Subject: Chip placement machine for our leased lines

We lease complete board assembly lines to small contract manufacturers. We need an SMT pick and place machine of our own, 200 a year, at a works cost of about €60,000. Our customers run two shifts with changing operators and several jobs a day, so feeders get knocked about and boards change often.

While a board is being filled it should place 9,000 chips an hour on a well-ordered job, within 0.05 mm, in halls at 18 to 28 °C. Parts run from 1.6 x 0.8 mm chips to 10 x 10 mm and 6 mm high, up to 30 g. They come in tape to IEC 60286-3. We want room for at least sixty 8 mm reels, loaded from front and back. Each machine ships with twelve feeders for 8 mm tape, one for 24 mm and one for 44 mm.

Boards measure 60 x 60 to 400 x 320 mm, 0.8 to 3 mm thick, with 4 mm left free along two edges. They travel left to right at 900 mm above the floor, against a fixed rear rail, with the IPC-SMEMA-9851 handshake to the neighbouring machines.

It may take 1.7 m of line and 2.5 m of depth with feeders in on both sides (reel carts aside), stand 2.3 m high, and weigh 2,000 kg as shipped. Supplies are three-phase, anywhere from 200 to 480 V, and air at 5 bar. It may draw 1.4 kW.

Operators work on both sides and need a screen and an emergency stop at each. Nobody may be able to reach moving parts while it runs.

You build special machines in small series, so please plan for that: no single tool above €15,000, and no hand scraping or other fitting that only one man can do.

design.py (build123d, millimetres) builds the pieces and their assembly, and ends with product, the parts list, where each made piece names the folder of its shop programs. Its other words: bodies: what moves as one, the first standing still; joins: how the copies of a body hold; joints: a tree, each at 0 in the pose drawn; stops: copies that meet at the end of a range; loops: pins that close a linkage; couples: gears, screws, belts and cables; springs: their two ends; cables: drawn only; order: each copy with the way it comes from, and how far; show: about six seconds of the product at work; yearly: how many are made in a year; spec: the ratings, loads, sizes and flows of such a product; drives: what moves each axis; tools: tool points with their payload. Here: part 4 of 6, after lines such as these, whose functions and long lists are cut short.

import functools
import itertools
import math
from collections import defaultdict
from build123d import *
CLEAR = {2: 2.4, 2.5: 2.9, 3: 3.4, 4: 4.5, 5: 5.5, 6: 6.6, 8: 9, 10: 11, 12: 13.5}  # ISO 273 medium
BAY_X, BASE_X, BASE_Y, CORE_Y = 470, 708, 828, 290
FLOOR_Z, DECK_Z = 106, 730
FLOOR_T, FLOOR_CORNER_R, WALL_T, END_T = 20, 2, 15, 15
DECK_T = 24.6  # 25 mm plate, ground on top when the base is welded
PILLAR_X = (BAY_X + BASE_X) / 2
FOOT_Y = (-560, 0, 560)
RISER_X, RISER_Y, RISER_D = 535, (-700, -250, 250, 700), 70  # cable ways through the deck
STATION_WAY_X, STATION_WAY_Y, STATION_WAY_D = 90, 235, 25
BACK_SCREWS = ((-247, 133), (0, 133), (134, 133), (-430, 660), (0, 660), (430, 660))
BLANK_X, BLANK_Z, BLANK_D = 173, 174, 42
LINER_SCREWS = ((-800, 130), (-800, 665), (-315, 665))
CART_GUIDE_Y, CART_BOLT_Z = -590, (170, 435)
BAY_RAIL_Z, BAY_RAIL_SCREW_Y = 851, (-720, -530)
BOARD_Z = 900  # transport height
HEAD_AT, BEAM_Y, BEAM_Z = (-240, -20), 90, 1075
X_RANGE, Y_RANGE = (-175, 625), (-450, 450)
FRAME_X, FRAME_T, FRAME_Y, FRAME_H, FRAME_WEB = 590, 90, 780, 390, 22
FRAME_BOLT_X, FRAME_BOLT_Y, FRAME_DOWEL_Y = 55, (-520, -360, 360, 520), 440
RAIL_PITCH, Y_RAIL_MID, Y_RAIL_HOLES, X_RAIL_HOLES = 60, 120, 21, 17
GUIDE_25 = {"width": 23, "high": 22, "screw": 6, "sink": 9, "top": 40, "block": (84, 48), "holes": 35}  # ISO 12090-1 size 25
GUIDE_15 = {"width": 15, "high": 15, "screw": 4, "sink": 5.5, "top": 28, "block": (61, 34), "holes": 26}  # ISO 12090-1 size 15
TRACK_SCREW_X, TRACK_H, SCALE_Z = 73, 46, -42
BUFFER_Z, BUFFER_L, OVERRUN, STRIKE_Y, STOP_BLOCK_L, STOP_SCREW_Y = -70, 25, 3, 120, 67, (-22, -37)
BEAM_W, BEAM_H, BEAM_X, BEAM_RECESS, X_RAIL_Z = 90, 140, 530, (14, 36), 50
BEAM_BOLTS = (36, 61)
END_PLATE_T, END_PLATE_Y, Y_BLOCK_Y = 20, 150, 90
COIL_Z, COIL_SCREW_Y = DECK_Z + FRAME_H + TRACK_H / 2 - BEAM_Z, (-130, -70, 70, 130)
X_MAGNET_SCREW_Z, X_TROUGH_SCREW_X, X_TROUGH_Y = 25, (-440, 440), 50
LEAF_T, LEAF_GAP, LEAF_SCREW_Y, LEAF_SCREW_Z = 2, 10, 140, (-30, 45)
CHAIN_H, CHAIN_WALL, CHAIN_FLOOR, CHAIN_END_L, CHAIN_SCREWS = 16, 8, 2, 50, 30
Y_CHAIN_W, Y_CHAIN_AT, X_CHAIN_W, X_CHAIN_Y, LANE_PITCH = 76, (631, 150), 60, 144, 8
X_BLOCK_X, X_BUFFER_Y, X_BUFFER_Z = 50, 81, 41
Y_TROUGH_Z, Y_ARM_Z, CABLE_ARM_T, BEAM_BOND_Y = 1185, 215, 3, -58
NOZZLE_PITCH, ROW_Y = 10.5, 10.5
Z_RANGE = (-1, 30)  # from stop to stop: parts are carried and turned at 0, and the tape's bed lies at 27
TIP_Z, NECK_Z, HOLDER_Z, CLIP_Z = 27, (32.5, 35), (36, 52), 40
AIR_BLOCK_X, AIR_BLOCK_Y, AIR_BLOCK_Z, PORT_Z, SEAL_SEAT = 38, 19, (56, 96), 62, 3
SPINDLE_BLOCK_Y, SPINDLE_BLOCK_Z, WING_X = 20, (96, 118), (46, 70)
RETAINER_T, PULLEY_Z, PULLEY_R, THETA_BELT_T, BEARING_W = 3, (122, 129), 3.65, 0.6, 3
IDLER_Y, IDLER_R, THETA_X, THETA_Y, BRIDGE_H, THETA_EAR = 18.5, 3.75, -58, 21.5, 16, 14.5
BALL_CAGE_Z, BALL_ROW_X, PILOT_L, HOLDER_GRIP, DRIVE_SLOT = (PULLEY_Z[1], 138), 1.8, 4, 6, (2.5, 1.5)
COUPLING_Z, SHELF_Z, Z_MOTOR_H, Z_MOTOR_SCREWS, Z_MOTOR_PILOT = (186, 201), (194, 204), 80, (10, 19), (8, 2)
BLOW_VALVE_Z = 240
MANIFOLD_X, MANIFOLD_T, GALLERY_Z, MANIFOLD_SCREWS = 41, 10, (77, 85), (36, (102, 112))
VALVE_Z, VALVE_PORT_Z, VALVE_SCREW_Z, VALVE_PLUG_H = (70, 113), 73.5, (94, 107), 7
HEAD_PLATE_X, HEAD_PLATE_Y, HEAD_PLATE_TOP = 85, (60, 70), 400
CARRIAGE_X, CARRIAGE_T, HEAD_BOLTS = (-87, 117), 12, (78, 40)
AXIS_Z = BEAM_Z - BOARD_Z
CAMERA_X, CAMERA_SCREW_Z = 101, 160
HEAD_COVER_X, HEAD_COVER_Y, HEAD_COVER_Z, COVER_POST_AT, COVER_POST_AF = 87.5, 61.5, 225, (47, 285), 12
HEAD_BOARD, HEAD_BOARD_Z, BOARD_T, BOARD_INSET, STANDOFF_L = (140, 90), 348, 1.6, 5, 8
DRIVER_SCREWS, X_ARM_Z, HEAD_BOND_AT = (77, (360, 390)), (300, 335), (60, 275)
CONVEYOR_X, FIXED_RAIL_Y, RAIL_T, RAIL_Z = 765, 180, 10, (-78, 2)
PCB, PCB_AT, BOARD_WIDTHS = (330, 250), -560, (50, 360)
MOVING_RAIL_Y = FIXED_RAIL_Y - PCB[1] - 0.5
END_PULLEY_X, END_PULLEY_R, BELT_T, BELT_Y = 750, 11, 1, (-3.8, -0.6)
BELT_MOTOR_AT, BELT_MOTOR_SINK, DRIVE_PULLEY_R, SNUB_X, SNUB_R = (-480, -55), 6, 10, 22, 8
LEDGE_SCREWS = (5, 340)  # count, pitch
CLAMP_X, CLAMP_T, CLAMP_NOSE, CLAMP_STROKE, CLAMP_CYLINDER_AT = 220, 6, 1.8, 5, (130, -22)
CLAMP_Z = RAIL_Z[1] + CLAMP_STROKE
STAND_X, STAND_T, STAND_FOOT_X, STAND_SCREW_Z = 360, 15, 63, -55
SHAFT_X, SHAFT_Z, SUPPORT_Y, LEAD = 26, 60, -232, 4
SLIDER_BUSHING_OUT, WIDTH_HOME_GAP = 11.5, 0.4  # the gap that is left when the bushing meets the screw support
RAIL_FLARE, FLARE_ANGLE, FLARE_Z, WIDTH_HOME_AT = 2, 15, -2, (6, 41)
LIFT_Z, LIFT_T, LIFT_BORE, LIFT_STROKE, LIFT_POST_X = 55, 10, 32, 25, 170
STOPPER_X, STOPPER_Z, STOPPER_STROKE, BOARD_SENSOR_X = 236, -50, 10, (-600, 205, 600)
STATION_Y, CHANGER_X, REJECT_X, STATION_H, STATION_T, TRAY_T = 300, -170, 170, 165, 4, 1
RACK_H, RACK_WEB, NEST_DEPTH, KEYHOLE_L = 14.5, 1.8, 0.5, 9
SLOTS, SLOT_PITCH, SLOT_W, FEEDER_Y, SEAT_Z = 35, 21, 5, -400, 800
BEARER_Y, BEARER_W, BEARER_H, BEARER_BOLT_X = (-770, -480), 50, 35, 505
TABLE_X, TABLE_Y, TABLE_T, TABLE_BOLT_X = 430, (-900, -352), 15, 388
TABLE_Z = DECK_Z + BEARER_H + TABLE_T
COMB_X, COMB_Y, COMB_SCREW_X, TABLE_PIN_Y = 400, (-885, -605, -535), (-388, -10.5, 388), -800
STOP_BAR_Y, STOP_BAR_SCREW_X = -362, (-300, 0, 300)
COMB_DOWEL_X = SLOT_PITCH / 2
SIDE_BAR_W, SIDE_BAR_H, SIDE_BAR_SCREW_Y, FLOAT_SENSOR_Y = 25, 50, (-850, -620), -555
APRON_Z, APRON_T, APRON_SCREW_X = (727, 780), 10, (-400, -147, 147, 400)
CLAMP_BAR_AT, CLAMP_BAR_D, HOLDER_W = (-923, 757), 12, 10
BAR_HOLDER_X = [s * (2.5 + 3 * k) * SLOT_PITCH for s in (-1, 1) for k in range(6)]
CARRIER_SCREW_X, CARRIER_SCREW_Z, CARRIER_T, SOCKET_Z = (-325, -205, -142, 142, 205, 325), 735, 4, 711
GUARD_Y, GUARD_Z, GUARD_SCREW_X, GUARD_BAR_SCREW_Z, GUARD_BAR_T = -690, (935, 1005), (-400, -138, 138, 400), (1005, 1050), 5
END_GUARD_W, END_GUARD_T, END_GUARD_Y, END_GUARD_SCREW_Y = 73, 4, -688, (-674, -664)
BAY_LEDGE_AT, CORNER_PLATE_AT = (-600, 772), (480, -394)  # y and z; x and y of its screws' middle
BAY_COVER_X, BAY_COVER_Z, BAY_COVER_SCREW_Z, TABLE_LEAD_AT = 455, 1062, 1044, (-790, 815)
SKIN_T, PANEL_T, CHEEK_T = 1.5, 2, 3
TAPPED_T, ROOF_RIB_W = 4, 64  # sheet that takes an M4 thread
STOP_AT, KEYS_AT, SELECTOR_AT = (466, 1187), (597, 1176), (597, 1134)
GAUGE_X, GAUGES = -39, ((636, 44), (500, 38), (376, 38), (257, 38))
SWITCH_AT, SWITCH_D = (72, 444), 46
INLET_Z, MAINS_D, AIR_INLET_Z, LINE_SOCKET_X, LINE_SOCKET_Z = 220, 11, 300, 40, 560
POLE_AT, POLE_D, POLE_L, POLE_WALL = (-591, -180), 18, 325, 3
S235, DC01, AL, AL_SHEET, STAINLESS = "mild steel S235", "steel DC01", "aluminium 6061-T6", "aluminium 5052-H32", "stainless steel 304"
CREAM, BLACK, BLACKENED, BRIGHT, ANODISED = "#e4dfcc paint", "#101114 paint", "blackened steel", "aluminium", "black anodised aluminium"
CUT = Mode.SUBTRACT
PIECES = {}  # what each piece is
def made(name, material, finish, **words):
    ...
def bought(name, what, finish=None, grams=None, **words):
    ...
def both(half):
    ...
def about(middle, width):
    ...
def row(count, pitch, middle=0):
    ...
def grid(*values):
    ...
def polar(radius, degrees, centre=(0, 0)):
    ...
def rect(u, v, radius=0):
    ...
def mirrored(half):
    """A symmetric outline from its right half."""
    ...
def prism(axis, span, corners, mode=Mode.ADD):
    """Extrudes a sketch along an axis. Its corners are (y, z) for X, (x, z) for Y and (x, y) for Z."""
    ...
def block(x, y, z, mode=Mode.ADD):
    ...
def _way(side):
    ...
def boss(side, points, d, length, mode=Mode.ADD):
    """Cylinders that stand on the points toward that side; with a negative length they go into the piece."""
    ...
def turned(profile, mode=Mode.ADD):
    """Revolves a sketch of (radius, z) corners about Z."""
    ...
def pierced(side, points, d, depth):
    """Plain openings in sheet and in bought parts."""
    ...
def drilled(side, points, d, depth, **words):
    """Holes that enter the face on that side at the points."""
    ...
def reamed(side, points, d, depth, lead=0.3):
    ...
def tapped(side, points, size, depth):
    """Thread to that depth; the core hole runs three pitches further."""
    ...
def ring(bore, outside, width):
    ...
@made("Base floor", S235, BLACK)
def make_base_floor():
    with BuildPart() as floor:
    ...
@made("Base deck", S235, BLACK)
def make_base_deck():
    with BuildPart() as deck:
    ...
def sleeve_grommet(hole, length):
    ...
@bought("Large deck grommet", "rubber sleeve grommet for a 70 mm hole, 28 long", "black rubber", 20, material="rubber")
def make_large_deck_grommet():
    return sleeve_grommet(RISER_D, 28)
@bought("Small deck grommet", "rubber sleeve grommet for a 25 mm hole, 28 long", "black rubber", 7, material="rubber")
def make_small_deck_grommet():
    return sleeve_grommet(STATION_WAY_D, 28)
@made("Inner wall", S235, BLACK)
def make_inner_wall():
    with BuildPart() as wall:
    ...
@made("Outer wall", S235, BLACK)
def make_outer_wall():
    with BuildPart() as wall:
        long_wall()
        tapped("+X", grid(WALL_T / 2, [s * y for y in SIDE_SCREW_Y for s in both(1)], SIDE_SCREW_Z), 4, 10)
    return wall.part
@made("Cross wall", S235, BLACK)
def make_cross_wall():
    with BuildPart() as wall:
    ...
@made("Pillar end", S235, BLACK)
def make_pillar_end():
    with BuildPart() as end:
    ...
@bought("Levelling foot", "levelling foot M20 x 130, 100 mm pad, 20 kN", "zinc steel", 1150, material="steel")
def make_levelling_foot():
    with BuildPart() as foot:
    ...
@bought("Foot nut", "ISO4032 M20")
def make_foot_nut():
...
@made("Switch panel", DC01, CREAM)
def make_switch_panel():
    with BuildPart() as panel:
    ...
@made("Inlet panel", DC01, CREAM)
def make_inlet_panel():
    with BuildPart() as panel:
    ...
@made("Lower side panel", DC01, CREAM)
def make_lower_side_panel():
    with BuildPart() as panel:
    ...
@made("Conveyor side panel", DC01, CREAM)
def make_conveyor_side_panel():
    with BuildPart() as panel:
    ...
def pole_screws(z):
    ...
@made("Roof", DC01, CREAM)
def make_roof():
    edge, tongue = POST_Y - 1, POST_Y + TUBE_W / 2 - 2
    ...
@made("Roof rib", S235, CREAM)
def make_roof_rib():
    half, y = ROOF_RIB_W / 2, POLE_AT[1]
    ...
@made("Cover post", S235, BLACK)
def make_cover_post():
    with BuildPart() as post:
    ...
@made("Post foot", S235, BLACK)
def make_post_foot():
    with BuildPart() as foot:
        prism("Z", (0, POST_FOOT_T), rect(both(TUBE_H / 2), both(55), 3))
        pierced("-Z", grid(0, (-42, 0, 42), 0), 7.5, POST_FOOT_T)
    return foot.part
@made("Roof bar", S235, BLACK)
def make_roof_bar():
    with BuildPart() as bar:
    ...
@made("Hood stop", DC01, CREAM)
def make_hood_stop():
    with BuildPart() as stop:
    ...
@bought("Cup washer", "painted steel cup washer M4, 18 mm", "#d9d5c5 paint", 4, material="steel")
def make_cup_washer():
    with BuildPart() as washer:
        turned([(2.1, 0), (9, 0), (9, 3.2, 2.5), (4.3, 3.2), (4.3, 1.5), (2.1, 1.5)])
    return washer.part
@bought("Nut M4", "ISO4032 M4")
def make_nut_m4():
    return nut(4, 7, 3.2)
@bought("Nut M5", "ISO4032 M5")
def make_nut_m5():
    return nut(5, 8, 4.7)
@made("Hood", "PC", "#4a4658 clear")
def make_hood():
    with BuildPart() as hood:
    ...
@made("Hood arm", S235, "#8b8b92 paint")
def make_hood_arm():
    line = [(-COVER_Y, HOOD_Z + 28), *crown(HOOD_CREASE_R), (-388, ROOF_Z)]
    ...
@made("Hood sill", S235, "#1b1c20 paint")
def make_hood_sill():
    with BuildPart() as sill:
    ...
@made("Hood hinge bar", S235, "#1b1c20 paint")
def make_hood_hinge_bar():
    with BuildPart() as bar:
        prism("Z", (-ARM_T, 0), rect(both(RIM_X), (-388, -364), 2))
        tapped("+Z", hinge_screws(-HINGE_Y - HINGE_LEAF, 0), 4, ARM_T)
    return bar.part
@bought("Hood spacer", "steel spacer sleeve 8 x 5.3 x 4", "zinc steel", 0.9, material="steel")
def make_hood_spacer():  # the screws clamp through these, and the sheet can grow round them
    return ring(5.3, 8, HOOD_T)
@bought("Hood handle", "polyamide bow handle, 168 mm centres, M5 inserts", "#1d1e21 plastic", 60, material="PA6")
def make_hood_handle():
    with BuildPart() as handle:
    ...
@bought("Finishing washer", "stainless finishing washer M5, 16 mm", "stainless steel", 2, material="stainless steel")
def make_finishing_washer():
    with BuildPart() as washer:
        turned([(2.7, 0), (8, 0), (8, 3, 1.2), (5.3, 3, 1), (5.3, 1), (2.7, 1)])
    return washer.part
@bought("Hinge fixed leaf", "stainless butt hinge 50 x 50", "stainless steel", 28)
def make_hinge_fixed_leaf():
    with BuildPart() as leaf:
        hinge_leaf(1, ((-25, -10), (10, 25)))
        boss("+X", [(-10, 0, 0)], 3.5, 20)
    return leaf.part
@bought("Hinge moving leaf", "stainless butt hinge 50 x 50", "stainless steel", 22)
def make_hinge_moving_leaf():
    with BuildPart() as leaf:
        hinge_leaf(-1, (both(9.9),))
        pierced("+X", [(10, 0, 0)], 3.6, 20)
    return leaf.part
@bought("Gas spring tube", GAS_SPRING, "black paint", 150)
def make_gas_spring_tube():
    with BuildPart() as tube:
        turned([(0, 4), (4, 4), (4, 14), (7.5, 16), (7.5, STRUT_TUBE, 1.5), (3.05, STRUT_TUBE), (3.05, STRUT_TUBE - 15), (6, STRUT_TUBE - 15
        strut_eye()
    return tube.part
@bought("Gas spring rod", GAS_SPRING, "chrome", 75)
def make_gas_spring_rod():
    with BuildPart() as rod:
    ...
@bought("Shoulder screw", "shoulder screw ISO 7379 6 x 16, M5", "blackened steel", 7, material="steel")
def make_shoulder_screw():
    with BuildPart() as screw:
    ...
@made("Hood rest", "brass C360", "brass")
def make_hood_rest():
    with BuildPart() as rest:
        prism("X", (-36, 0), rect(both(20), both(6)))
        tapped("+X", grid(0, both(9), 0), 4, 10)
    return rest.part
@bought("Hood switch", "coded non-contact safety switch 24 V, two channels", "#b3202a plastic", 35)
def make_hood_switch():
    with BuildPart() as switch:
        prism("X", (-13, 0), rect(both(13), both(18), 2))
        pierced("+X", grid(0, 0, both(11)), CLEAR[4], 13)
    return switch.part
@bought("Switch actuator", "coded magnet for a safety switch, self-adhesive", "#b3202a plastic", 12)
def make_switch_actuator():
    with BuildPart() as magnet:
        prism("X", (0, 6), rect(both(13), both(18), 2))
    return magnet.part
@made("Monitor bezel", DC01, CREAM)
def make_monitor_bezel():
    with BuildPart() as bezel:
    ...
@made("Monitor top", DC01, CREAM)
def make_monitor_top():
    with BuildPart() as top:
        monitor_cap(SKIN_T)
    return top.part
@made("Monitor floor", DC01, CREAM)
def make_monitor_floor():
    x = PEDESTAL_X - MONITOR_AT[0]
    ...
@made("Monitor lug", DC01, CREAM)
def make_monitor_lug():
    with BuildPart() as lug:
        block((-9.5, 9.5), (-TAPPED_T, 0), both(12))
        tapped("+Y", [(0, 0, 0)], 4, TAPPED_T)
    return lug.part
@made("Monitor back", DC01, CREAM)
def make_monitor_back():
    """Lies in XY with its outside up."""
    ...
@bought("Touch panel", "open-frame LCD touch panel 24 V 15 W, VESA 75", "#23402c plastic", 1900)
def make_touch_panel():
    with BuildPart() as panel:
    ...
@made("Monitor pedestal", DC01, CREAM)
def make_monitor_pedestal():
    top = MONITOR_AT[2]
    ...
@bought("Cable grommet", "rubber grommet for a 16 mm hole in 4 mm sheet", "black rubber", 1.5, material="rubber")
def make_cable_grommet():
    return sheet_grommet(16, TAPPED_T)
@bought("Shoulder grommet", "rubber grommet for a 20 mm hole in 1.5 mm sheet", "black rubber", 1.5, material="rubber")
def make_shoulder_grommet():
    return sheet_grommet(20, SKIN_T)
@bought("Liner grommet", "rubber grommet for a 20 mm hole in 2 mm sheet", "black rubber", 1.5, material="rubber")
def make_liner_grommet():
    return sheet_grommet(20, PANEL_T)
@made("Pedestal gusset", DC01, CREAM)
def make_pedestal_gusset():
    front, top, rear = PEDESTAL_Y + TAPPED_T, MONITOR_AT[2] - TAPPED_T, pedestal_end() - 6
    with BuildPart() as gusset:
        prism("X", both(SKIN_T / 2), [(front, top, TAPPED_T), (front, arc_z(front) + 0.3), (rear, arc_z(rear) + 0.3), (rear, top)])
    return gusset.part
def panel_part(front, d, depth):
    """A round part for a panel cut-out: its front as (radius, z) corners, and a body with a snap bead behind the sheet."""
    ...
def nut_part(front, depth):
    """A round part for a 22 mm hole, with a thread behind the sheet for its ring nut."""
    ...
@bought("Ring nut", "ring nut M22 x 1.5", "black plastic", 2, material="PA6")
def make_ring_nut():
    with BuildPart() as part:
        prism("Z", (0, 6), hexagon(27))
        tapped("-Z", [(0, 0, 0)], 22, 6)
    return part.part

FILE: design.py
STOP_BUTTON = "emergency stop button 22 mm, 40 mm mushroom, 2 NC contacts 24 V, with yellow collar"


@bought("Stop button collar", STOP_BUTTON, "#f2c200 plastic", 55, material="PA6")
def make_stop_button_collar():
    with BuildPart() as collar:
        nut_part([(32, 0), (32, 1.5), (15, 3), (14, 14), (0, 14)], 45)
    return collar.part


@bought("Stop button", STOP_BUTTON, "#d2343f plastic", 15)
def make_stop_button():  # it is pushed in and twisted free, but has no joint here
    with BuildPart() as button:
        turned([(0, 14), (11, 14), (11, 20), (20, 22), (20, 32, 4), (0, 34)])
        pierced("+Z", [(*polar(21, a), 34) for a in range(0, 360, 30)], 4, 14)
    return button.part


@bought("Key panel", "self-adhesive membrane keypad, six keys", "#77797a plastic", 40)
def make_key_panel():
    with BuildPart() as keys:
        prism("Y", (-1.5, 0), rect(both(57.5), both(62.5), 5))
        for x, z in grid(row(3, 32.5), (6, 36)):
            prism("Y", (-3, -1.5), rect(about(x, 25), about(z, 17), 2))
        block(both(15), (0, 10), about(20, 9))
        pierced("+Y", [(0, 0, SELECTOR_AT[1] - KEYS_AT[1])], 31, 1.5)
    return keys.part


@bought("Servo switch", "rotary selector switch 22 mm, two positions, 24 V", "#0d7a45 plastic", 45, material="PA6")
def make_servo_switch():  # its knob turns, as the main switch's does, but is drawn in one with it
    with BuildPart() as switch:
        nut_part([(15, 0), (15, 8, 2), (11, 8), (11, 12), (0, 12)], 42)
        prism("Z", (12, 24), [(*polar(12, a), 1.5) for a in (27, 63, 207, 243)])
    return switch.part


def gauge_case(d):
    with BuildPart() as case:
        panel_part([(d / 2 + 3, 0), (d / 2 + 3, 4, 1.5), (d / 2 - 2, 4), (d / 2 - 3, -3), (0, -3)], d, 24)
        boss("-Z", [(0, 0, -24)], 10, 12)
        boss("+Z", [(0, 0, -3)], 5, 3)
        prism("Z", (-1, -0.4), [polar(d / 2 - 6, 200), polar(5, 5), polar(5, 35)])
    return case.part


def gauge_dial(d):
    with BuildPart() as dial:
        turned(rect((2.5, d / 2 - 3), (-3, -2)))
        for a in range(-45, 226, 27):
            prism("Z", (-3, -2), [polar(d / 2 - 4, a - 1.2), polar(d / 2 - 4, a + 1.2), polar(d / 2 - 7, a + 1.4), polar(d / 2 - 7, a - 1.4)], CUT)
    return dial.part


@bought("Supply gauge", "panel pressure gauge 50 mm, 0 to 1 MPa, clip-in", "#4b4c50 plastic", 70, material="ABS")
def make_supply_gauge():
    return gauge_case(GAUGES[0][1])


@bought("Supply gauge dial", "panel pressure gauge 50 mm, 0 to 1 MPa, clip-in", "white plastic", 3)
def make_supply_gauge_dial():
    return gauge_dial(GAUGES[0][1])


@bought("Line gauge", "panel pressure gauge 44 mm, -0.1 to 0.7 MPa, clip-in", "#4b4c50 plastic", 55, material="ABS")
def make_line_gauge():
    return gauge_case(GAUGES[1][1])


@bought("Line gauge dial", "panel pressure gauge 44 mm, -0.1 to 0.7 MPa, clip-in", "white plastic", 2)
def make_line_gauge_dial():
    return gauge_dial(GAUGES[1][1])


def readout(width):
    with BuildPart() as meter:
        prism("X", both(width / 2), mirrored([(7.5, -35), (7.5, -SKIN_T - 4), (8.1, -SKIN_T), (7.5, -SKIN_T), (7.5, 0)]))
        prism("Z", (0, 2), rect(both(width / 2 + 1.5), both(9), 1))
        block(both(width / 2 - 3), both(5), (1, 2), CUT)
    return meter.part


@bought("Pressure switch", "digital air pressure switch 24 V, clip-in", "#17181a plastic", 30, material="ABS")
def make_pressure_switch():
    return readout(26)


@bought("Hour meter", "hour meter 24 V, clip-in", "#55565a plastic", 35, material="ABS")
def make_hour_meter():
    return readout(36)


@bought("Hole plug", "snap-in blanking plug 46 mm", "#e4dfcc plastic", 5, material="PA6")
def make_hole_plug():
    with BuildPart() as plug:
        panel_part([(SWITCH_D / 2 + 1.5, 0), (SWITCH_D / 2 + 1, 1), (0, 1)], SWITCH_D - 0.3, 8)
        pierced("-Z", [(0, 0, -8)], SWITCH_D - 3, 8)
    return plug.part


@bought("Main switch", "lockable main switch, three poles, 480 V 16 A", "#b3202a plastic", 220)
def make_main_switch():
    with BuildPart() as switch:
        block(both(24), both(42), (-SKIN_T - 10, -SKIN_T))
        block(both(22), both(28), (-70, -SKIN_T - 10))
        boss("+Z", [(0, 0, -SKIN_T)], SWITCH_D - 2, 12)
        prism("Z", (10, 32), rect(both(6), both(20), 4))
        tapped("+Z", grid(0, both(36), -SKIN_T), 5, 10)
    return switch.part


@bought("Mains bushing", "snap-in strain relief bushing for 11 mm cable", "black plastic", 8, material="PA6")
def make_mains_bushing():
    with BuildPart() as bushing:
        panel_part([(13, 0), (13, 6), (9, 22), (0, 22)], 20, 12)
        pierced("+Z", [(0, 0, 22)], MAINS_D, 34)
    return bushing.part


@bought("Air inlet", "bulkhead air coupling M22 for 10 mm tube", "#2a55b0 plastic", 20, material="PA6")
def make_air_inlet():
    with BuildPart() as inlet:
        nut_part([(14, 0), (14, 5), (9, 5), (9, 20), (0, 20)], 22)
        pierced("+Z", [(0, 0, 20)], 10, 42)
    return inlet.part


@bought("Line socket", "14-pole panel socket for the board handshake of IPC-SMEMA-9851, 24 V", "black plastic", 15, material="PA6")
def make_line_socket():
    with BuildPart() as socket:
        nut_part([(14, 0), (14, 3), (11, 3), (11, 14), (0, 14)], 22)
        pierced("+Z", [(0, 0, 14)], 18, 10)
    return socket.part


@bought("Table lamp", "blue dome pilot lamp 22 mm, LED 24 V 0.5 W", "#1233c4 plastic", 25, material="PC")
def make_table_lamp():
    with BuildPart() as lamp:
        nut_part([(17, 0), (17, 7, 1), (13, 7), (13, 30, 12), (0, 30)], 30)
    return lamp.part


@made("Pole flange", AL, BRIGHT)
def make_pole_flange():
    with BuildPart() as flange:
        turned([(0, 0), (27, 0), (27, 4), (14, 4), (14, 15.5), (13.5, 16), (0, 16)])
        reamed("+Z", [(0, 0, 16)], POLE_D, 16)
        drilled("+Z", pole_screws(4), CLEAR[4], 4)
        tapped("+X", [(14, 0, 11)], 4, 6)
    return flange.part


@bought("Roof grommet", "rubber sleeve grommet for a 14 mm hole, 5.5 long", "black rubber", 1, material="rubber")
def make_roof_grommet():
    return sleeve_grommet(14, SKIN_T + TAPPED_T)


@made("Tower pole", STAINLESS, "chrome")
def make_tower_pole():
    return ring(POLE_D - 2 * POLE_WALL, POLE_D, POLE_L)


TOWER = "signal tower 40 mm, three LED tiers, 24 V 4 W"


@bought("Signal tower", TOWER, "#c4bfae plastic", 220, material="ABS")
def make_signal_tower():
    with BuildPart() as tower:
        turned([(POLE_D / 2, -18), (13, -18), (13, -2), (19, 0), (20, 16), (19, 16), (19, 18), (20, 18), (20, 28), (19, 28), (19, 30), (20, 30), (20, 160), (0, 160), (0, 0), (POLE_D / 2, 0)])
        tapped("-Y", [(0, -13, -9)], 4, 5)
    return tower.part


def tower_tier():
    with BuildPart() as tier:
        turned([(0, 0), (19, 0), (20, 1), (20, 33), (19, 34), (0, 34)])
    return tier.part


@bought("Green tier", TOWER, "#1f9a4a plastic", 35)
def make_green_tier():
    return tower_tier()


@bought("Amber tier", TOWER, "#f0a818 plastic", 35)
def make_amber_tier():
    return tower_tier()


@bought("Red tier", TOWER, "#cf2128 plastic", 35)
def make_red_tier():
    return tower_tier()


# ======================================================================== Putting it together

AT = defaultdict(list)  # where each piece's copies lie
BODIES = defaultdict(list, frame=[])
ORDER, JOINS, JOINTS, STOPS, LOOPS, COUPLES, SPRINGS, DRIVES, TOOLS, CABLES = ([] for _ in range(10))
SCREW_STANDARD = {"Cap": "ISO4762", "Button": "ISO7380", "Countersunk": "ISO10642", "Set": "ISO4026"}

class Bench:
    """A frame of reference in which copies are put in place, in the order of assembly."""

    def __init__(self, steps, frame=Location(), body="frame"):
        self.steps, self.frame, self.body = steps, frame, body

    def at(self, x=0, y=0, z=0, turn=0, body=None):
        return Bench(self.steps, self.frame * Location((x, y, z), turn if isinstance(turn, tuple) else (0, 0, turn)), body or self.body)

    def point(self, *p):
        return [round(v, 4) for v in (self.frame * Location(p)).position]

    def way(self, side):
        return [round(v, 6) for v in (self.frame * Location(_way(side))).position - self.frame.position]

    def copy(self, name):
        AT[name].append(self.frame)
        BODIES[self.body].append(f"{name}-{len(AT[name])}")
        return BODIES[self.body][-1]

    def step(self, copies, side, travel, *then):
        moves = [(side, travel), *zip(then[::2], then[1::2])]
        self.steps.append({"put": list(copies), **({"path": [[v * t for v in self.way(s)] for s, t in moves]} if then else {"from": self.way(side), "travel": travel})})
        return copies

    def put(self, name, *way):
        return self.step([self.copy(name)], *way)[0]

    def wind(self, name):
        self.steps.append({"put": [self.copy(name)], "in_place": "wound"})
        return self.steps[-1]["put"][0]

    def facing(self, side, point, body=None):
        """The frame at that point whose Z looks toward that side."""
        return Bench(self.steps, self.frame * Plane(point, x_dir=(0, 1, 0) if abs(_way(side).X) > 0.9 else (1, 0, 0), z_dir=_way(side)).location, body or self.body)

    def fit(self, name, side, points, travel):
        return self.step([self.facing(side, p).copy(name) for p in points], side, travel)

    def screws(self, size, length, side, points, head="Cap", way=None, dry=False):
        """With a way, they are brought to their holes one by one, along it. The button heads of what stands still go in dry, and so do all screws of the polycarbonate hoods."""
        locked = not dry and "hood" not in self.body and (head != "Button" or self.body != "frame")
        name = f"{head} screw M{size}x{length}" + ", thread lock" * locked
        PIECES[name] = {"bought": f"{SCREW_STANDARD[head]} M{size}x{length}"}
        if way is None:
            return self.fit(name, side, points, length + 2)
        return [self.step([self.facing(side, p).copy(name)], side, length + 2, *way)[0] for p in points]

    def group(self, name, *way):
        """A group that is built aside, and comes in that way."""
        self.steps.append({"group": name, "steps": []})
        aside = Bench(self.steps[-1]["steps"], self.frame, self.body)
        self.step(["@" + name], *way)
        return aside

    def joint(self, name, kind, on, side, span=None, **words):
        """A joint at this frame's origin that moves the body of the same name."""
        JOINTS.append({"name": name, "type": kind, "on": on, "moves": name, "at": self.point(0, 0, 0), "axis": self.way(side), **({"range": list(span)} if span else {}), **words})
        return self.at(body=name)

    def route(self, *points):
        """Points (x, y, z) or (x, y, z, heading) of a cable on this body."""
        return [[self.body, self.point(*p[:3]), self.way(p[3]) if len(p) > 3 else None] for p in points]


def join(how, one, *others):
    JOINS.extend([one, other, how] for other in others)
    return one


def drive(joint, by, rated, peak, speed, **words):
    DRIVES.append({"joint": joint, "by": list(by), "rated": rated, "peak": peak, "speed": speed, "brake": False, **words})


def cable(d, *routes, finish="black rubber"):
    """A cable or hose along routes; corners without a heading are rounded."""
    points, through = [p for route in routes for p in route], []
    for i, (body, spot, heading) in enumerate(points):
        near = [Vector(q[1]) for q in points[max(i - 1, 0):i + 2]]
        legs = [b - a for a, b in zip(near, near[1:])]
        if heading or len(legs) == 1:
            through.append([body, spot, heading or list(legs[0].normalized())])
        else:
            back = min(4 * d, *(0.48 * leg.length for leg in legs))
            through += [[body, list(Vector(spot) + leg.normalized() * s * back), list(leg.normalized())] for leg, s in zip(legs, both(1))]
    CABLES.append({"d": d, "finish": finish, "through": through})


SIDES = (("near", 0), ("far", 180))
HANDS = (("left", -1), ("right", 1))


def build_base(shop):
    floor = shop.at(z=FLOOR_Z).put("Base floor", "+Z", 100)
    inner = [join("weld", shop.at(turn=t).at(BAY_X + WALL_T / 2).put("Inner wall", "+Z", 700), floor) for _, t in SIDES]  # MAG fillet welds throughout
    cross = [join("weld", shop.at(turn=t).at(y=-CORE_Y).put("Cross wall", "+Z", 700), floor, *inner) for _, t in SIDES]
    outer = [join("weld", shop.at(turn=t).at(BASE_X - WALL_T / 2).put("Outer wall", "+Z", 700), floor) for _, t in SIDES]
    deck = join("weld", shop.at(z=DECK_Z).put("Base deck", "+Z", 100), *inner, *cross, *outer)
    for k, (_, turn) in enumerate(SIDES):
        for y in both(BASE_Y + END_T / 2):
            join("weld", shop.at(turn=turn).at(PILLAR_X, y).put("Pillar end", "+Y" if y > 0 else "-Y", 50), floor, deck, inner[k], outer[k])
    for k, (x, y) in enumerate(grid(both(PILLAR_X), FOOT_Y)):
        foot = shop.at(x, y).group(f"foot {k + 1}", "-Z", 60)
        foot.put("Levelling foot", "+Z", 10)
        foot.at(z=FLOOR_Z - FLOOR_T - 18).put("Foot nut", "+Z", 70)
    join("press", deck, *shop.fit("Large deck grommet", "+Z", grid(both(RISER_X), RISER_Y, DECK_Z), 40),
         *shop.fit("Small deck grommet", "+Z", grid(both(STATION_WAY_X), both(STATION_WAY_Y), DECK_Z), 40))


def build_liners(side, name):
    for hand, s in HANDS:
        inward, outward, face = "-X" if s > 0 else "+X", "+X" if s > 0 else "-X", BAY_X - PANEL_T
        liner = side.group(f"{name} {hand} liner", inward, 30, "-Y", 600)
        sheet = liner.at(s * (BAY_X - PANEL_T / 2)).put("Bay liner", inward, 20)
        join("snap", liner.fit("Liner grommet", inward, [(s * face, *TABLE_LEAD_AT)], 20)[0], sheet)
        liner.at(s * (face - 6), 0, BAY_RAIL_Z).put("Bay rail", inward, 20)
        liner.screws(4, 8, outward, grid(s * BAY_X, BAY_RAIL_SCREW_Y, BAY_RAIL_Z), "Button")
        liner.at(s * face, *BAY_LEDGE_AT, 0 if s > 0 else 180).put("Bay ledge", "-X", 20)
        liner.screws(4, 8, outward, grid(s * BAY_X, about(BAY_LEDGE_AT[0], 120), BAY_LEDGE_AT[1]), "Button")
        side.screws(4, 8, inward, [(s * face, y, z) for y, z in LINER_SCREWS], "Button")
        side.at(s * (face - 6), CART_GUIDE_Y).put("Cart guide", "-Y", 400)
        side.screws(8, 25, inward, grid(s * (face - 12), CART_GUIDE_Y, CART_BOLT_Z))


def build_back_panel(side):
    panel = side.at(y=-CORE_Y).put("Bay back panel", "-Y", 30)
    side.fit("Serrated washer", "-Y", [(x, -CORE_Y - PANEL_T, z) for x, z in BACK_SCREWS], 10)  # they bite through the coat and earth the panel
    side.screws(6, 16, "-Y", [(x, -CORE_Y - PANEL_T - 0.7, z) for x, z in BACK_SCREWS])
    for grommet in side.fit("Blind grommet", "-Y", grid(both(BLANK_X), -CORE_Y - PANEL_T, BLANK_Z), 30):
        join("snap", grommet, panel)


def fit_guide(bench, axis, guide, holes, screw_length, body, blocks):
    """A rail on its seat, and its blocks run on from the end."""
    bench.put(f"{axis} rail", "+Z", 40)
    bench.screws(guide["screw"], screw_length, "+Z", grid(row(holes, RAIL_PITCH), 0, guide["high"] - guide["sink"]))
    for x in sorted(blocks):
        bench.at(x, body=body).put(f"{axis} block", "+X", holes * RAIL_PITCH / 2 + 60 - x)


def fit_chain_end(bench, name, sheet):
    """A chain's end link, bolted through a sheet whose top is this frame's XY."""
    bench.put(name, "+Z", 20)
    bench.screws(4, 12, "+Z", grid(0, both(CHAIN_SCREWS / 2), CHAIN_FLOOR), "Button")
    bench.fit("Nut M4", "-Z", grid(0, both(CHAIN_SCREWS / 2), -sheet), 10)


def build_gantry(shop):
    middle = BEAM_Y + BEAM_W / 2
    beam = shop.at(0, BEAM_Y, BEAM_Z).joint("Y", "slide", "frame", "+Y", Y_RANGE)
    tracks, coils = [], []
    for (hand, s), turn in zip(HANDS, (180, 0)):
        seat = shop.at(turn=turn).at(FRAME_X, 0, DECK_Z)
        for pin in seat.fit("Frame dowel", "+Z", grid(FRAME_BOLT_X, both(FRAME_DOWEL_Y), -22), 40):
            join("press", pin, "Base deck-1")
        frame = seat.group(f"{hand} Y frame", "+Z", 450)
        casting = frame.put("Y frame", "+Z", 30)
        fit_guide(frame.facing("-X", (0, s * Y_RAIL_MID, BEAM_Z - DECK_Z)), "Y", GUIDE_25, Y_RAIL_HOLES, 25, "Y", about(s * (middle - Y_RAIL_MID), 2 * Y_BLOCK_Y))
        join("glue", frame.fit("Y scale", "-X", [(0, s * Y_RAIL_MID, BEAM_Z - DECK_Z + SCALE_Z)], 60)[0], casting)
        tracks.append(frame.at(0, s * Y_RAIL_MID, FRAME_H).put("Y magnet track", "+Z", 30))
        frame.screws(6, 60, "+Z", grid(TRACK_SCREW_X, row(11, 2 * RAIL_PITCH, s * Y_RAIL_MID), FRAME_H + TRACK_H))
        for y, way in y_stop_places():
            stop = frame.at(0, s * y, BEAM_Z - DECK_Z + BUFFER_Z, (0 if s * way > 0 else 180, 0, 0))
            stop.put("Buffer block", "-X", 60)
            stop.screws(8, 80, "-X", grid(-STOP_BLOCK_L, STOP_SCREW_Y, 0))
            stop.fit("Buffer", "+Y", [(-50, 0, 0)], 30)
        seat.screws(12, 45, "-Z", grid(FRAME_BOLT_X, FRAME_BOLT_Y, -DECK_T), way=("-Z", 60))

    aside = beam.group("beam", "+Z", 300)
    extrusion = aside.put("Beam", "+Z", 30)
    x_track = aside.at(y=BEAM_RECESS[0]).put("X magnet track", "-Y", 30)
    aside.screws(4, 12, "-Y", grid(row(X_RAIL_HOLES, RAIL_PITCH), BEAM_RECESS[0] - 6, both(X_MAGNET_SCREW_Z)), "Button")
    for z in both(X_RAIL_Z):
        fit_guide(aside.facing("-Y", (0, 0, z)), "X", GUIDE_15, X_RAIL_HOLES, 20, "X", about(HEAD_AT[0], 2 * X_BLOCK_X))
    join("glue", aside.at(0, 5.5, BEAM_H / 2).put("X scale", "+Z", 30), extrusion)
    for turn in (180, 0):
        end = aside.at(y=BEAM_W / 2, turn=turn).at(BEAM_X)
        bolts = both(BEAM_BOLTS[0]), both(BEAM_BOLTS[1])
        if turn:  # the left end floats in X
            end.at(-LEAF_GAP - LEAF_T).put("Beam leaf", "+X", 30)
            end.screws(8, 20, "+X", grid(-LEAF_GAP, *bolts))
            end.step([end.at(y=y).copy("Leaf spacer") for y in both(LEAF_SCREW_Y)], "+X", 30)
            end.put("Beam end plate", "+X", 30)
            end.screws(6, 25, "-X", leaf_screws(-LEAF_GAP - LEAF_T))
        else:
            end.put("Beam end plate", "+X", 30)
            end.screws(8, 30, "+X", grid(END_PLATE_T - 8.5, *bolts))
        end.fit("Buffer", "-X", [(0, X_BUFFER_Y if turn else -X_BUFFER_Y, X_BUFFER_Z)], 30)
    end.put("Y cable arm", "+Z", 40)
    end.screws(4, 12, "-X", grid(-CABLE_ARM_T, both(18), 79), "Button")
    fit_chain_end(end.at(Y_CHAIN_AT[0] - BEAM_X, 0, Y_ARM_Z, 90), "Y chain end", CABLE_ARM_T)
    earth_lug(end.facing("-X", (0, BEAM_BOND_Y, 79)))
    aside.at(0, X_TROUGH_Y, BEAM_H / 2).put("X cable trough", "+Z", 30)
    aside.screws(4, 8, "+Z", grid(X_TROUGH_SCREW_X, X_TROUGH_Y, BEAM_H / 2 + SKIN_T), "Button")
    anchor = aside.at(0, X_CHAIN_Y - BEAM_Y, BEAM_H / 2 + SKIN_T)
    anchor.put("X chain end", "+Z", 30)
    anchor.screws(4, 12, "+Z", grid(0, both(CHAIN_SCREWS / 2), CHAIN_FLOOR), "Button")
    for (_, s), turn in zip(HANDS, (180, 0)):
        end = beam.at(y=BEAM_W / 2, turn=turn).at(BEAM_X)
        end.screws(6, 20, "-X", y_block_screws(7), way=("-X", 40, "+Z", 400))
        coils.append(end.at(END_PLATE_T, 0, COIL_Z).put("Y motor coil", (0, s, 0), 900))
        end.screws(6, 25, "-X", grid(7, COIL_SCREW_Y, COIL_Z), way=("-X", 40, "+Z", 400))
        end.facing("+X", (END_PLATE_T, Y_BLOCK_Y, SCALE_Z)).put("Read head", "+X", 120, "-Z", 100, "+Y", 300)
        end.screws(3, 20, "-X", grid(7, about(Y_BLOCK_Y, 20), SCALE_Z), way=("-X", 40, "+Z", 400))
    drive("Y", (tracks[1], coils[1]), 330, 1000, 1500)  # two motors, one at each end of the beam, give this together; only the right one is named
    return x_track


def build_spindle(head, block_copy, number):
    """One nozzle's rotation, and the inner rings of its two bearings."""
    spindle, rings = head.joint(f"rotation {number}", "hinge", "X", "+Z", (-180, 180) if number in (1, 7) else None), []
    for z, side in ((SPINDLE_BLOCK_Z[0], "-Z"), (SPINDLE_BLOCK_Z[1] - BEARING_W, "+Z")):
        inner, outer = head.step([spindle.at(z=z).copy("Spindle bearing inner ring"), head.at(z=z).copy("Spindle bearing outer ring")], side, 25)
        join("press", outer, block_copy)
        if not rings:
            head.at(z=z + BEARING_W).put("Bearing spacer", "+Z", 25)
        rings.append(inner)
    return spindle, rings


def build_quill(spindle, rings):
    """The spline nut with its pulley slides down through the bearings, and is held by retaining compound."""
    aside = spindle.group(f"{spindle.body} quill", "+Z", 50)
    sleeve = aside.put("Spline nut", "+Z", 10)
    pulley = aside.at(z=PULLEY_Z[0]).put("Spindle pulley", "-Z", 40)
    join("glue", sleeve, pulley, aside.at(z=SPINDLE_BLOCK_Z[1]).put("Pulley spacer", "-Z", 40), *rings)
    return pulley


def build_rotation(side, name, spindles):
    motor = side.at(THETA_X, -THETA_Y, SPINDLE_BLOCK_Z[1] + BRIDGE_H)
    pulleys = [build_quill(spindle, rings) for spindle, rings in spindles]
    side.fit("Belt idler", "+Z", idlers(SPINDLE_BLOCK_Z[1] + RETAINER_T), 30)
    side.fit("Return idler", "+Z", return_idler(SPINDLE_BLOCK_Z[1] + RETAINER_T), 30)
    belt = side.wind("Rotation belt")  # laid in slack; the motor then draws it tight
    motor.at(z=-BRIDGE_H).put("Motor bridge", "+Z", 30)
    rotor = motor.joint(f"{name} rotation motor", "hinge", "X", "+Z").group(f"{name} rotation motor", "+Z", 40)
    case, shaft = rotor.step([motor.copy("Rotation motor"), rotor.copy("Rotation motor shaft")], "+Z", 10)
    pinion = join("glue", rotor.at(z=PULLEY_Z[0] - SPINDLE_BLOCK_Z[1] - BRIDGE_H).put("Spindle pulley", "-Z", 20), shaft)
    motor.screws(3, 25, "+Z", grid(0, both(THETA_EAR), 3))
    first = spindles[0][0].body
    for follower, pulley in [(rotor.body, pinion), *((s.body, p) for (s, _), p in zip(spindles[1:], pulleys[1:]))]:
        COUPLES.append({"follows": follower, "drive": first, "between": [pulley, pulleys[0]], "belt": belt})
    drive(first, (case, shaft), 0.032, 0.095, 1800)


def build_valves(side, name, supply):
    side.fit("Spindle barb", "-Y", grid(row(6, NOZZLE_PITCH), -AIR_BLOCK_Y, PORT_Z), 30)
    face = side.at(y=-SPINDLE_BLOCK_Y)
    aside = face.group(f"{name} valve row", "-Y", 60)
    aside.put("Valve manifold", "-Y", 10)
    inlet, plugged = ("+X", "-X")[::supply]
    aside.fit("Manifold barb", inlet, grid(supply * MANIFOLD_X, -MANIFOLD_T / 2, GALLERY_Z), 15)
    aside.screws(5, 5, plugged, grid(-supply * MANIFOLD_X, -MANIFOLD_T / 2, GALLERY_Z), "Set")  # the thread lock seals them
    for x in row(6, NOZZLE_PITCH):
        valve = aside.at(x, -MANIFOLD_T)
        valve.step([valve.copy("Nozzle valve"), valve.at(z=VALVE_Z[1]).copy("Valve plug"), valve.facing("-Y", (0, -16, sum(VALVE_SCREW_Z) / 2)).copy("Valve lamp")], "-Y", 30)
        cable(4, valve.route((0, -20, VALVE_PORT_Z, "-Y"), (0, -33, 63, "-Z"), (0, -19, 53, "+Y")), side.route((x, -AIR_BLOCK_Y - 7, PORT_Z, "+Y")), finish="#d8dedc plastic")
    aside.screws(2, 20, "-Y", grid(row(6, NOZZLE_PITCH), -MANIFOLD_T - 16, VALVE_SCREW_Z))
    face.screws(3, 16, "-Y", grid(both(MANIFOLD_SCREWS[0]), -MANIFOLD_T, MANIFOLD_SCREWS[1]))


def fit_board(bench, name, size):
    """A circuit board on four standoffs over this frame's XY."""
    bench.fit("Board standoff", "+Z", [(x, y, 0) for x, y in board_holes(size)], 30)
    bench.at(z=STANDOFF_L).put(name, "+Z", 6, "+Y", 150)
    bench.screws(3, 6, "+Z", [(x, y, STANDOFF_L + BOARD_T) for x, y in board_holes(size)], "Button")


def build_head(shop, x_track):
    mount = shop.at(*HEAD_AT, BOARD_Z).joint("X", "slide", "Y", "+X", X_RANGE)
    front, rear = HEAD_PLATE_Y
    face = mount.at(0, rear, AXIS_Z)
    carriage = face.group("carriage", "-Y", 80, "+Z", 400)
    plate = carriage.put("Carriage plate", "-Y", 10)
    coil = carriage.at(y=CARRIAGE_T).put("X motor coil", "+Y", 10)
    carriage.screws(5, 12, "-Y", grid(both(50), 6, both(15)))
    carriage.fit("Side read head", "+Y", [(0, CARRIAGE_T, BEAM_H / 2 + 8.2)], 40)
    carriage.screws(3, 12, "-Y", grid(both(10), 6, BEAM_H / 2 + 8.2))
    carriage.at(CAMERA_X, -14.5, -AXIS_Z).put("Board camera", "-Y", 30)
    carriage.screws(3, 12, "+Y", grid(about(CAMERA_X, 20), CARRIAGE_T - 6, CAMERA_SCREW_Z - AXIS_Z))
    join("press", plate, *carriage.fit("Head dowel", "-Y", grid(both(HEAD_BOLTS[0]), 10, 0), 50))
    face.screws(4, 12, "-Y", x_block_screws(5))
    drive("X", (x_track, coil), 120, 300, 2000)

    head = mount.group("head", "-Y", 30, "+Z", 500)
    spindle_block = head.put("Spindle block", "+Z", 10)
    join("press", spindle_block, *head.fit("Head dowel", "-Z", grid(both(33), 0, SPINDLE_BLOCK_Z[0] + 10), 20), *head.fit("Head dowel", "+Y", frame_dowels(front - 10)[0], 20))
    rows = [[build_spindle(head.at(turn=turn).at(x, -ROW_Y), spindle_block, 6 * k + i + 1) for i, x in enumerate(row(6, NOZZLE_PITCH)[::-1])] for k, (_, turn) in enumerate(SIDES)]
    air = head.group("air block", "-Z", 20)
    chambers = air.put("Air block", "+Z", 10)
    join("press", chambers, *air.fit("Shaft seal", "+Z", nozzles(AIR_BLOCK_Z[1] - SEAL_SEAT), 10), *air.fit("Shaft seal", "-Z", nozzles(AIR_BLOCK_Z[0] + SEAL_SEAT), 10))
    head.screws(4, 50, "-Z", grid(both(2 * NOZZLE_PITCH), 0, AIR_BLOCK_Z[0]))
    head.at(z=SPINDLE_BLOCK_Z[1]).put("Bearing retainer", "+Z", 30)
    head.screws(3, 10, "+Z", grid(both(NOZZLE_PITCH), 0, SPINDLE_BLOCK_Z[1] + RETAINER_T), "Countersunk")
    for (name, turn), spindles, supply in zip(SIDES, rows, (-1, 1)):
        build_rotation(head.at(turn=turn), name, spindles)
        build_valves(head.at(turn=turn), name, supply)
    lifts = []
    for number, (spindle, _) in enumerate(rows[0] + rows[1], 1):
        lift = spindle.joint(f"Z {number}", "slide", spindle.body, "-Z", Z_RANGE)
        aside = lift.group(f"shaft {number}", "-Z", 150)
        shaft = aside.put("Spline shaft", "+Z", 10)
        holder = join("press", aside.at(z=HOLDER_Z[0]).put("Nozzle holder", "-Z", 30), shaft)
        nozzle = lift.put("Nozzle", "-Z", 30)
        join("clamp", lift.at(z=CLIP_Z).put("Nozzle clip", "-Y", 60), holder, nozzle)
        spring = spindle.at(z=BALL_CAGE_Z[1]).put("Return spring", "+Z", 80)
        SPRINGS.append({"copy": spring, "from": [spindle.body, spindle.point(0, 0, BALL_CAGE_Z[1])], "to": [lift.body, lift.point(0, 0, COUPLING_Z[0])]})
        lift.at(z=COUPLING_Z[0]).put("Rod coupling", "+Z", 30)
        TOOLS.append({"on": nozzle, "at": lift.point(0, 0, TIP_Z), "payload_kg": 0.03})  # with a pad nozzle from the rack, which holds 2.3 N; the fitted ones are for chips
        lifts.append(lift)
    shelf = head.group("Z motors", "+Z", 30)
    join("press", shelf.put("Motor shelf", "+Z", 10), *shelf.fit("Head dowel", "+Y", frame_dowels(front - 10)[1], 20))
    motors = shelf.step([lift.at(z=SHELF_Z[1], body="X").copy("Z motor") for lift in lifts], "+Z", 10)
    shelf.screws(3, 16, "-Z", z_motor_screws(SHELF_Z[0]))
    head.put("Head plate", "+Y", 20)
    head.screws(4, 16, "+Y", sum(frame_screws(rear - 4.5), []))
    head.at(0, front, BLOW_VALVE_Z).put("Blow valve", "+Z", 200)
    head.screws(3, 12, "+Y", grid(both(12), rear - 4, BLOW_VALVE_Z))
    for lift, motor in zip(lifts, motors):
        drive(lift.body, (motor, lift.put("Z motor rod", "+Z", 220)), 4, 12, 1000, **{"with": "rotation 1" if lift in lifts[:6] else "rotation 7"})  # the round rod only turns in its motor with the spindle: the two axes are not geared
    for _, turn in SIDES:
        head.at(turn=turn).at(AIR_BLOCK_X).put("Thickness sensor", "+X", 60)
        head.at(turn=turn).screws(3, 20, "+X", grid(AIR_BLOCK_X + 15, both(4), AIR_BLOCK_Z[0] + 5))
    earth_lug(head.facing("+Y", (HEAD_BOND_AT[0], rear, HEAD_BOND_AT[1])))
    head.at(y=rear).put("X cable arm", "+Y", 20)
    head.screws(4, 12, "+Y", grid(both(20), rear + CABLE_ARM_T, X_ARM_Z[0] + 10))
    fit_chain_end(head.at(0, X_CHAIN_Y - HEAD_AT[1], X_ARM_Z[1]), "X chain end", CABLE_ARM_T)
    head.at(y=rear).put("Head servo driver", "+Z", 80)
    head.screws(4, 16, "-Y", grid(both(DRIVER_SCREWS[0]), front, DRIVER_SCREWS[1]))
    fit_board(head.facing("-Y", (0, front, HEAD_BOARD_Z)), "Head board", HEAD_BOARD)
    head.fit("Head cover post", "-Y", grid(both(COVER_POST_AT[0]), front, COVER_POST_AT[1]), 130)
    head.screws(4, 20, "+Y", grid(both(COVER_POST_AT[0]), rear, COVER_POST_AT[1]))
    mount.screws(5, 20, "-Y", grid(both(HEAD_BOLTS[0]), front, about(AXIS_Z, 2 * HEAD_BOLTS[1])))
    cover = mount.group("head cover", "+Z", 250)
    shell = cover.put("Head cover", "+Z", 10)
    for side, s in (("-X", -1), ("+X", 1)):
        join("weld", cover.at(s * (HEAD_COVER_X - SKIN_T / 2)).put("Head cover cheek", side, 20), shell)  # TIG
    cover_screws(mount, "-Y", grid(both(COVER_POST_AT[0]), -HEAD_COVER_Y, COVER_POST_AT[1]), 12)


def build_rail(rail, name, piece):
    """A conveyor rail with its belt, motor and board clamp."""
    rail.put(piece, "+Z", 10)
    rail.put("Belt ledge", "-Y", 20)
    rail.screws(3, 10, "-Y", grid(row(*LEDGE_SCREWS, 20), -4, -8), "Countersunk")
    x, z = BELT_MOTOR_AT
    motor = rail.facing("-Y", (x, RAIL_T, z))
    rotor = motor.joint(f"{name} belt", "hinge", rail.body, "+Z")
    drive(rotor.body, motor.step([motor.copy("Belt motor"), rotor.copy("Belt motor shaft")], "-Z", 40), 0.3, 0.45, 2300)
    rail.screws(3, 8, "-Y", nema_holes(x, BELT_MOTOR_SINK, z))
    pulley = rotor.facing("-Z", (0, 0, RAIL_T + 12.4)).put("Drive pulley", "-Z", 30)
    rotor.screws(4, 5, "+X", [(7, 0, RAIL_T + 8.4)], "Set")
    rail.fit("Snub roller", "-Y", [(u, 0, v) for u, v in snubbers()], 30)
    ends = []
    for hand, s in HANDS:
        axle = rail.facing("-Y", (s * END_PULLEY_X, 0, -END_PULLEY_R - BELT_T))
        wheel = axle.joint(f"{name} {hand} pulley", "hinge", rail.body, "+Z")
        ends.append((wheel.body, axle.step([wheel.copy("End pulley"), axle.copy("End pulley stud")], "+Z", 30)[0]))
    belt = rail.wind("Conveyor belt")
    COUPLES.extend({"follows": body, "drive": rotor.body, "between": [wheel, pulley], "belt": belt} for body, wheel in ends)
    x, z = CLAMP_CYLINDER_AT
    clamp = rail.at(0, RAIL_T + 10, z).joint(f"{name} clamp", "slide", rail.body, "-Z", (0, CLAMP_STROKE))
    cylinders = [clamp.step([clamp.at(u, body=rail.body).copy("Clamp cylinder"), clamp.at(u).copy("Clamp piston")], "+Y", 30) for u in both(x)]
    drive(clamp.body, cylinders[0], 40, 44, 50)  # the two cylinders give this together; only one is named
    rail.screws(3, 25, "+Y", clamp_screws(RAIL_T + 20))
    bar = rail.at(z=CLAMP_Z, body=clamp.body)
    bar.put("Board clamp", "+Z", 10)
    bar.screws(3, 10, "+Z", grid(both(x), RAIL_T + 10, CLAMP_T - CLAMP_NOSE), "Countersunk")


def screw_bearing(screw, z, side, journal, seat):
    inner, outer = screw.step([screw.at(z=z).copy("Screw bearing inner ring"), screw.at(z=z, body="frame").copy("Screw bearing outer ring")], side, 60)
    join("glue", inner, journal)  # retaining compound: a press fit would load the motor's bearings
    join("press", outer, seat)


def build_lift(deck):
    join("glue", "Base deck-1", *deck.fit("Lift bushing", "+Z", grid(both(LIFT_POST_X), 0, -DECK_T), 50))  # retaining compound: a press fit would take up their play
    lift = deck.joint("board lift", "slide", "frame", "+Z", (0, LIFT_STROKE))
    drive(lift.body, deck.step([deck.copy("Lift cylinder"), lift.copy("Lift piston")], "+Z", 20), 330, 370, 85)
    deck.screws(4, 50, "+Z", grid(both(17), both(17), 42))
    aside = lift.at(z=LIFT_Z).group("lift table", "+Z", 150)
    table = aside.put("Lift table", "+Z", 10)
    aside.step([aside.at(x).copy("Lift post") for x in both(LIFT_POST_X)], "-Z", 10)
    aside.screws(6, 20, "+Z", grid(both(LIFT_POST_X), 0, LIFT_T), "Countersunk")
    lift.screws(6, 20, "+Z", [(0, 0, LIFT_Z + LIFT_T)], "Countersunk")
    for pin in lift.fit("Support pin", "+Z", grid(row(3, 100, 50), (-5, 115), LIFT_Z + LIFT_T), 20):
        join("magnet", pin, table)


def build_conveyor(shop):
    deck, stand_y, slider_y = shop.at(z=DECK_Z), FIXED_RAIL_Y + RAIL_T, MOVING_RAIL_Y - RAIL_T - STAND_T
    build_lift(deck)
    deck.at(STAND_X + SHAFT_X, slider_y, SHAFT_Z).joint("rail width", "slide", "frame", "-Y", [w - PCB[1] for w in BOARD_WIDTHS])  # set with the board and the support pins taken out
    pulleys = []
    for hand, s in HANDS:
        line = deck.at(s * STAND_X)
        stand = line.at(y=stand_y).put("Rail stand", "+Z", 200)
        line.fit("Width stop", "-Y", [(0, stand_y, SHAFT_Z)], 20)
        support = line.at(y=SUPPORT_Y).put("Screw support", "+Z", 200)
        if s < 0:
            line.fit("Width home sensor", "+Y", [(WIDTH_HOME_AT[0], SUPPORT_Y + STAND_T, WIDTH_HOME_AT[1])], 30)
        line.screws(6, 30, "+Z", grid(both(STAND_FOOT_X), (stand_y + STAND_T / 2, SUPPORT_Y + STAND_T / 2), 20))
        aside = line.at(y=slider_y, body="rail width").group(f"{hand} slider", "+Z", 200)
        slider = aside.put("Rail slider", "+Z", 10)
        join("glue", aside.fit("Slider bushing", "+Y", [(SHAFT_X, -SLIDER_BUSHING_OUT, SHAFT_Z)], 40)[0], slider)
        lead_nut_copy = aside.facing("+Y", (-SHAFT_X, 0, SHAFT_Z)).put("Lead nut" if s > 0 else "Motor lead nut", "-Z", 40)
        aside.screws(4, 16, "-Y", grid(-SHAFT_X, -5, about(SHAFT_Z, 33)))
        line.facing("+Y", (SHAFT_X, SUPPORT_Y, SHAFT_Z)).put("Width shaft", "-Z", 500)
        line.screws(5, 12, "+Z", [(SHAFT_X, SUPPORT_Y + STAND_T / 2, SHAFT_Z + 20)], "Set")
        axis = line.facing("+Y", (-SHAFT_X, SUPPORT_Y, SHAFT_Z))
        screw = axis.joint(f"{hand} width screw", "hinge", "frame", "+Z")
        if s > 0:
            spindle = screw.put("Lead screw", "-Z", 520)
            screw_bearing(screw, 4, "-Z", spindle, support)
        else:
            motor, spindle = axis.step([axis.copy("Width motor"), screw.copy("Motor lead screw")], "-Z", 520)
            line.screws(3, 20, "+Y", nema_holes(-SHAFT_X, SUPPORT_Y + STAND_T, SHAFT_Z))
            COUPLES.append({"follows": screw.body, "drive": "rail width", "ratio": 360 / LEAD, "between": [spindle, lead_nut_copy], "unit": True})
            drive("rail width", (motor, spindle), 170, 250, 30)
        screw_bearing(screw, stand_y - SUPPORT_Y + 4, "+Z", spindle, stand)
        hub = screw.at(z=stand_y + STAND_T + 1 - SUPPORT_Y)
        pulleys.append(hub.put("Width pulley", "+Z", 60))
        hub.screws(4, 5, "-Y", [(0, -9, 12.5)], "Set")
    COUPLES.append({"follows": "right width screw", "drive": "left width screw", "between": pulleys[::-1], "belt": deck.at(y=stand_y + STAND_T + 1).wind("Width belt")})

    fixed, moving = shop.at(0, FIXED_RAIL_Y, BOARD_Z), shop.at(0, MOVING_RAIL_Y, BOARD_Z, 180, "rail width")
    aside = fixed.group("fixed rail", "+Z", 200)
    build_rail(aside, "fixed", "Fixed rail")
    cylinder = aside.at(STOPPER_X, -10, STOPPER_Z)
    piston = cylinder.joint("stopper", "slide", "frame", "+Z", (0, STOPPER_STROKE))
    drive("stopper", cylinder.step([cylinder.copy("Stopper cylinder"), piston.copy("Stopper piston")], "-Y", 30), 30, 34, 100)
    aside.screws(3, 25, "-Y", grid(about(STOPPER_X, 14), -20, STOPPER_Z))
    for x in BOARD_SENSOR_X:
        aside.at(x).put("Board sensor", "-Y", 30)
        aside.screws(3, 20, "-Y", grid(about(x, 14), -14, STOPPER_Z))
    fixed.screws(5, 16, "-Y", rail_screws(5.5), way=("-Y", 10, "+Z", 150))
    build_rail(moving.group("moving rail", "+Z", 200), "moving", "Moving rail")
    moving.screws(5, 16, "-Y", rail_screws(5.5), way=("-Y", 10, "+Z", 150))


def build_stations(shop):
    deck = shop.at(z=DECK_Z)
    for y in both(STATION_Y):
        deck.at(y=y).put("Part camera", "+Z", 200)
        deck.screws(6, 20, "+Z", grid(both(48), about(y, 56), 8))
    for x in (CHANGER_X, REJECT_X):
        deck.at(x, STATION_Y).put("Station stand", "+Z", 200)
        deck.screws(6, 16, "+Z", grid(about(x, 90), STATION_Y - 10, STATION_T))
    changer, reject = deck.at(CHANGER_X, STATION_Y, STATION_H), deck.at(REJECT_X, STATION_Y, STATION_H)
    rack = changer.put("Nozzle rack", "+Z", 50)
    changer.screws(4, 12, "+Z", grid(both(45), -2, RACK_H - 7))
    for spare, nest in zip(("Nozzle", "Pad nozzle") * 2, nozzle_nests(RACK_H - NEST_DEPTH - NECK_Z[1])):
        join("rests", changer.at(*nest).put(spare, "+Z", NEST_DEPTH + 0.35, "+X", KEYHOLE_L, "+Z", 30), rack)
    reject.put("Reject box", "+Z", 50)
    reject.screws(4, 8, "+Z", grid(both(45), -2, TRAY_T), "Button")


def load_board(shop):
    board = shop.at(PCB_AT, (FIXED_RAIL_Y + MOVING_RAIL_Y) / 2, BOARD_Z).joint("board", "slide", "frame", "+X", (0, -2 * PCB_AT), lifts_off=True, comes_out=True)
    board.put("Work board", "-X", 420)


def build_table(side, name):
    for y in BEARER_Y:
        side.at(0, y, DECK_Z).put("Table bearer", "+X", 1300)
    side.screws(12, 55, "+Z", grid(both(BEARER_BOLT_X), BEARER_Y, DECK_Z + BEARER_H))
    for s in both(1):
        corner = side.at(s * CORNER_PLATE_AT[0], CORNER_PLATE_AT[1], DECK_Z, 0 if s > 0 else 180)
        corner.put("Deck corner plate", "+Z", 100)
        corner.screws(4, 8, "+Z", grid(0, both(30), PANEL_T), "Button")
    table = side.group(f"{name} table", "+Z", 300)
    plate = table.at(z=TABLE_Z).put("Table plate", "+Z", 10)
    join("press", plate, *table.fit("Feeder pin", "+Z", grid(row(SLOTS, SLOT_PITCH), TABLE_PIN_Y, SEAT_Z + 8 - 40), 30))
    table.fit("Slot comb", "+Z", grid(0, COMB_Y, SEAT_Z), 40)
    join("press", plate, *table.fit("Comb dowel", "+Z", grid(COMB_DOWEL_X, COMB_Y, TABLE_Z - 12), 40))
    table.screws(6, 25, "+Z", grid(COMB_SCREW_X, COMB_Y, SEAT_Z - 7))
    table.at(0, STOP_BAR_Y, TABLE_Z).put("Nose bar", "+Z", 40)
    bars, top = both(TABLE_X - SIDE_BAR_W / 2), TABLE_Z + SIDE_BAR_H
    table.fit("Table side bar", "+Z", grid(bars, 0, TABLE_Z), 60)
    table.screws(6, 50, "+Z", grid(STOP_BAR_SCREW_X, STOP_BAR_Y, top - 12) + grid(bars, SIDE_BAR_SCREW_Y, top - 12))
    table.fit("Feeder float sensor", "+Z", grid(bars, FLOAT_SENSOR_Y, top), 10)
    table.at(bars[1], TABLE_Y[0], top).put("Table connector", "+Z", 130)
    table.screws(4, 8, "+Z", grid(bars, about(FLOAT_SENSOR_Y, 32), top + 3) + grid(bars[1], about(TABLE_Y[0] + 18, 14), top + 3))
    table.fit("End guard", "+Z", grid(bars, END_GUARD_Y, top), 60)
    table.screws(4, 12, "+Z", grid(bars, END_GUARD_SCREW_Y, top + END_GUARD_T), "Button")
    table.at(0, TABLE_Y[1], TABLE_Z).put("Waste tape chute", "+Y", 120)
    table.screws(4, 8, "+Y", grid(both(200), TABLE_Y[1] + TRAY_T, TABLE_Z - TABLE_T / 2), "Button")

    front, face = table.group(f"{name} apron", "-Y", 60), TABLE_Y[0] - APRON_T
    front.at(y=TABLE_Y[0]).put("Table apron", "-Y", 10)
    front.step([front.at(x, *CLAMP_BAR_AT).copy("Bar holder") for x in BAR_HOLDER_X], "-Y", 10)
    front.screws(4, 16, "+Y", grid(BAR_HOLDER_X, TABLE_Y[0], CLAMP_BAR_AT[1]), "Button")
    sleeves = []
    for x in row(SLOTS, SLOT_PITCH):  # one for each slot's latch
        shift = sum(math.copysign(HOLDER_W / 4, x - holder) for holder in BAR_HOLDER_X if abs(x - holder) < SLOT_PITCH)
        sleeves += front.step([front.facing("+X", (x + shift, *CLAMP_BAR_AT)).copy("Short bar sleeve" if shift else "Long bar sleeve")], "-Y", 30)
    front.at(0, *CLAMP_BAR_AT).put("Clamp bar", "+X", 850)
    for way, s in (("-X", -1), ("+X", 1)):
        end = front.facing(way, (s * (BAR_HOLDER_X[-1] + HOLDER_W / 2), *CLAMP_BAR_AT))
        end.put("Bar washer", "+Z", 70)
        end.screws(4, 8, "+Z", [(0, 0, 1)])
    front.at(y=face).put("Socket carrier", "-Y", 40)
    front.screws(5, 12, "-Y", grid(CARRIER_SCREW_X, face - CARRIER_T, CARRIER_SCREW_Z))
    for x in row(5, 7 * SLOT_PITCH):
        front.at(x, face - CARRIER_T, SOCKET_Z).put("Feeder socket block", "-Y", 40)
    front.screws(3, 20, "-Y", socket_screws(face - CARRIER_T - 14))
    front.at(386, face - CARRIER_T, SOCKET_Z).put("Table junction box", "-Y", 40)
    front.screws(3, 30, "-Y", grid(about(386, 18), face - CARRIER_T - 26, SOCKET_Z + 8))
    table.screws(5, 16, "-Y", grid(APRON_SCREW_X, face + 5, TABLE_Z - TABLE_T / 2))
    side.screws(8, 30, "+Z", grid(both(TABLE_BOLT_X), BEARER_Y, TABLE_Z), "Countersunk")
    return sleeves


def build_guard(side, name):
    guard = side.at(y=GUARD_Y)
    aside = guard.group(f"{name} guard", "+Z", 400)
    aside.put("Guard bar", "-Y", 10)
    aside.put("Feeder guard", "-Y", 40)
    aside.put("Slot strip", "+Y", 40)
    blanked = name == "far"
    if blanked:
        aside.at(y=-5).put("Table blank", "-Y", 40)
    face = -5 - PANEL_T * blanked
    aside.screws(4, 12, "-Y", grid(GUARD_SCREW_X, face, GUARD_Z[1] - 10) + slot_strip_screws(face), "Button")
    for s in both(1):
        inward, outward = ("-X", "+X")[::s]
        guard.screws(4, 12, inward, grid(s * (BAY_X - PANEL_T - GUARD_BAR_T), -18, GUARD_BAR_SCREW_Z), "Button")
        guard.fit("Nut M4", outward, grid(s * BAY_X, -18, GUARD_BAR_SCREW_Z), 15)
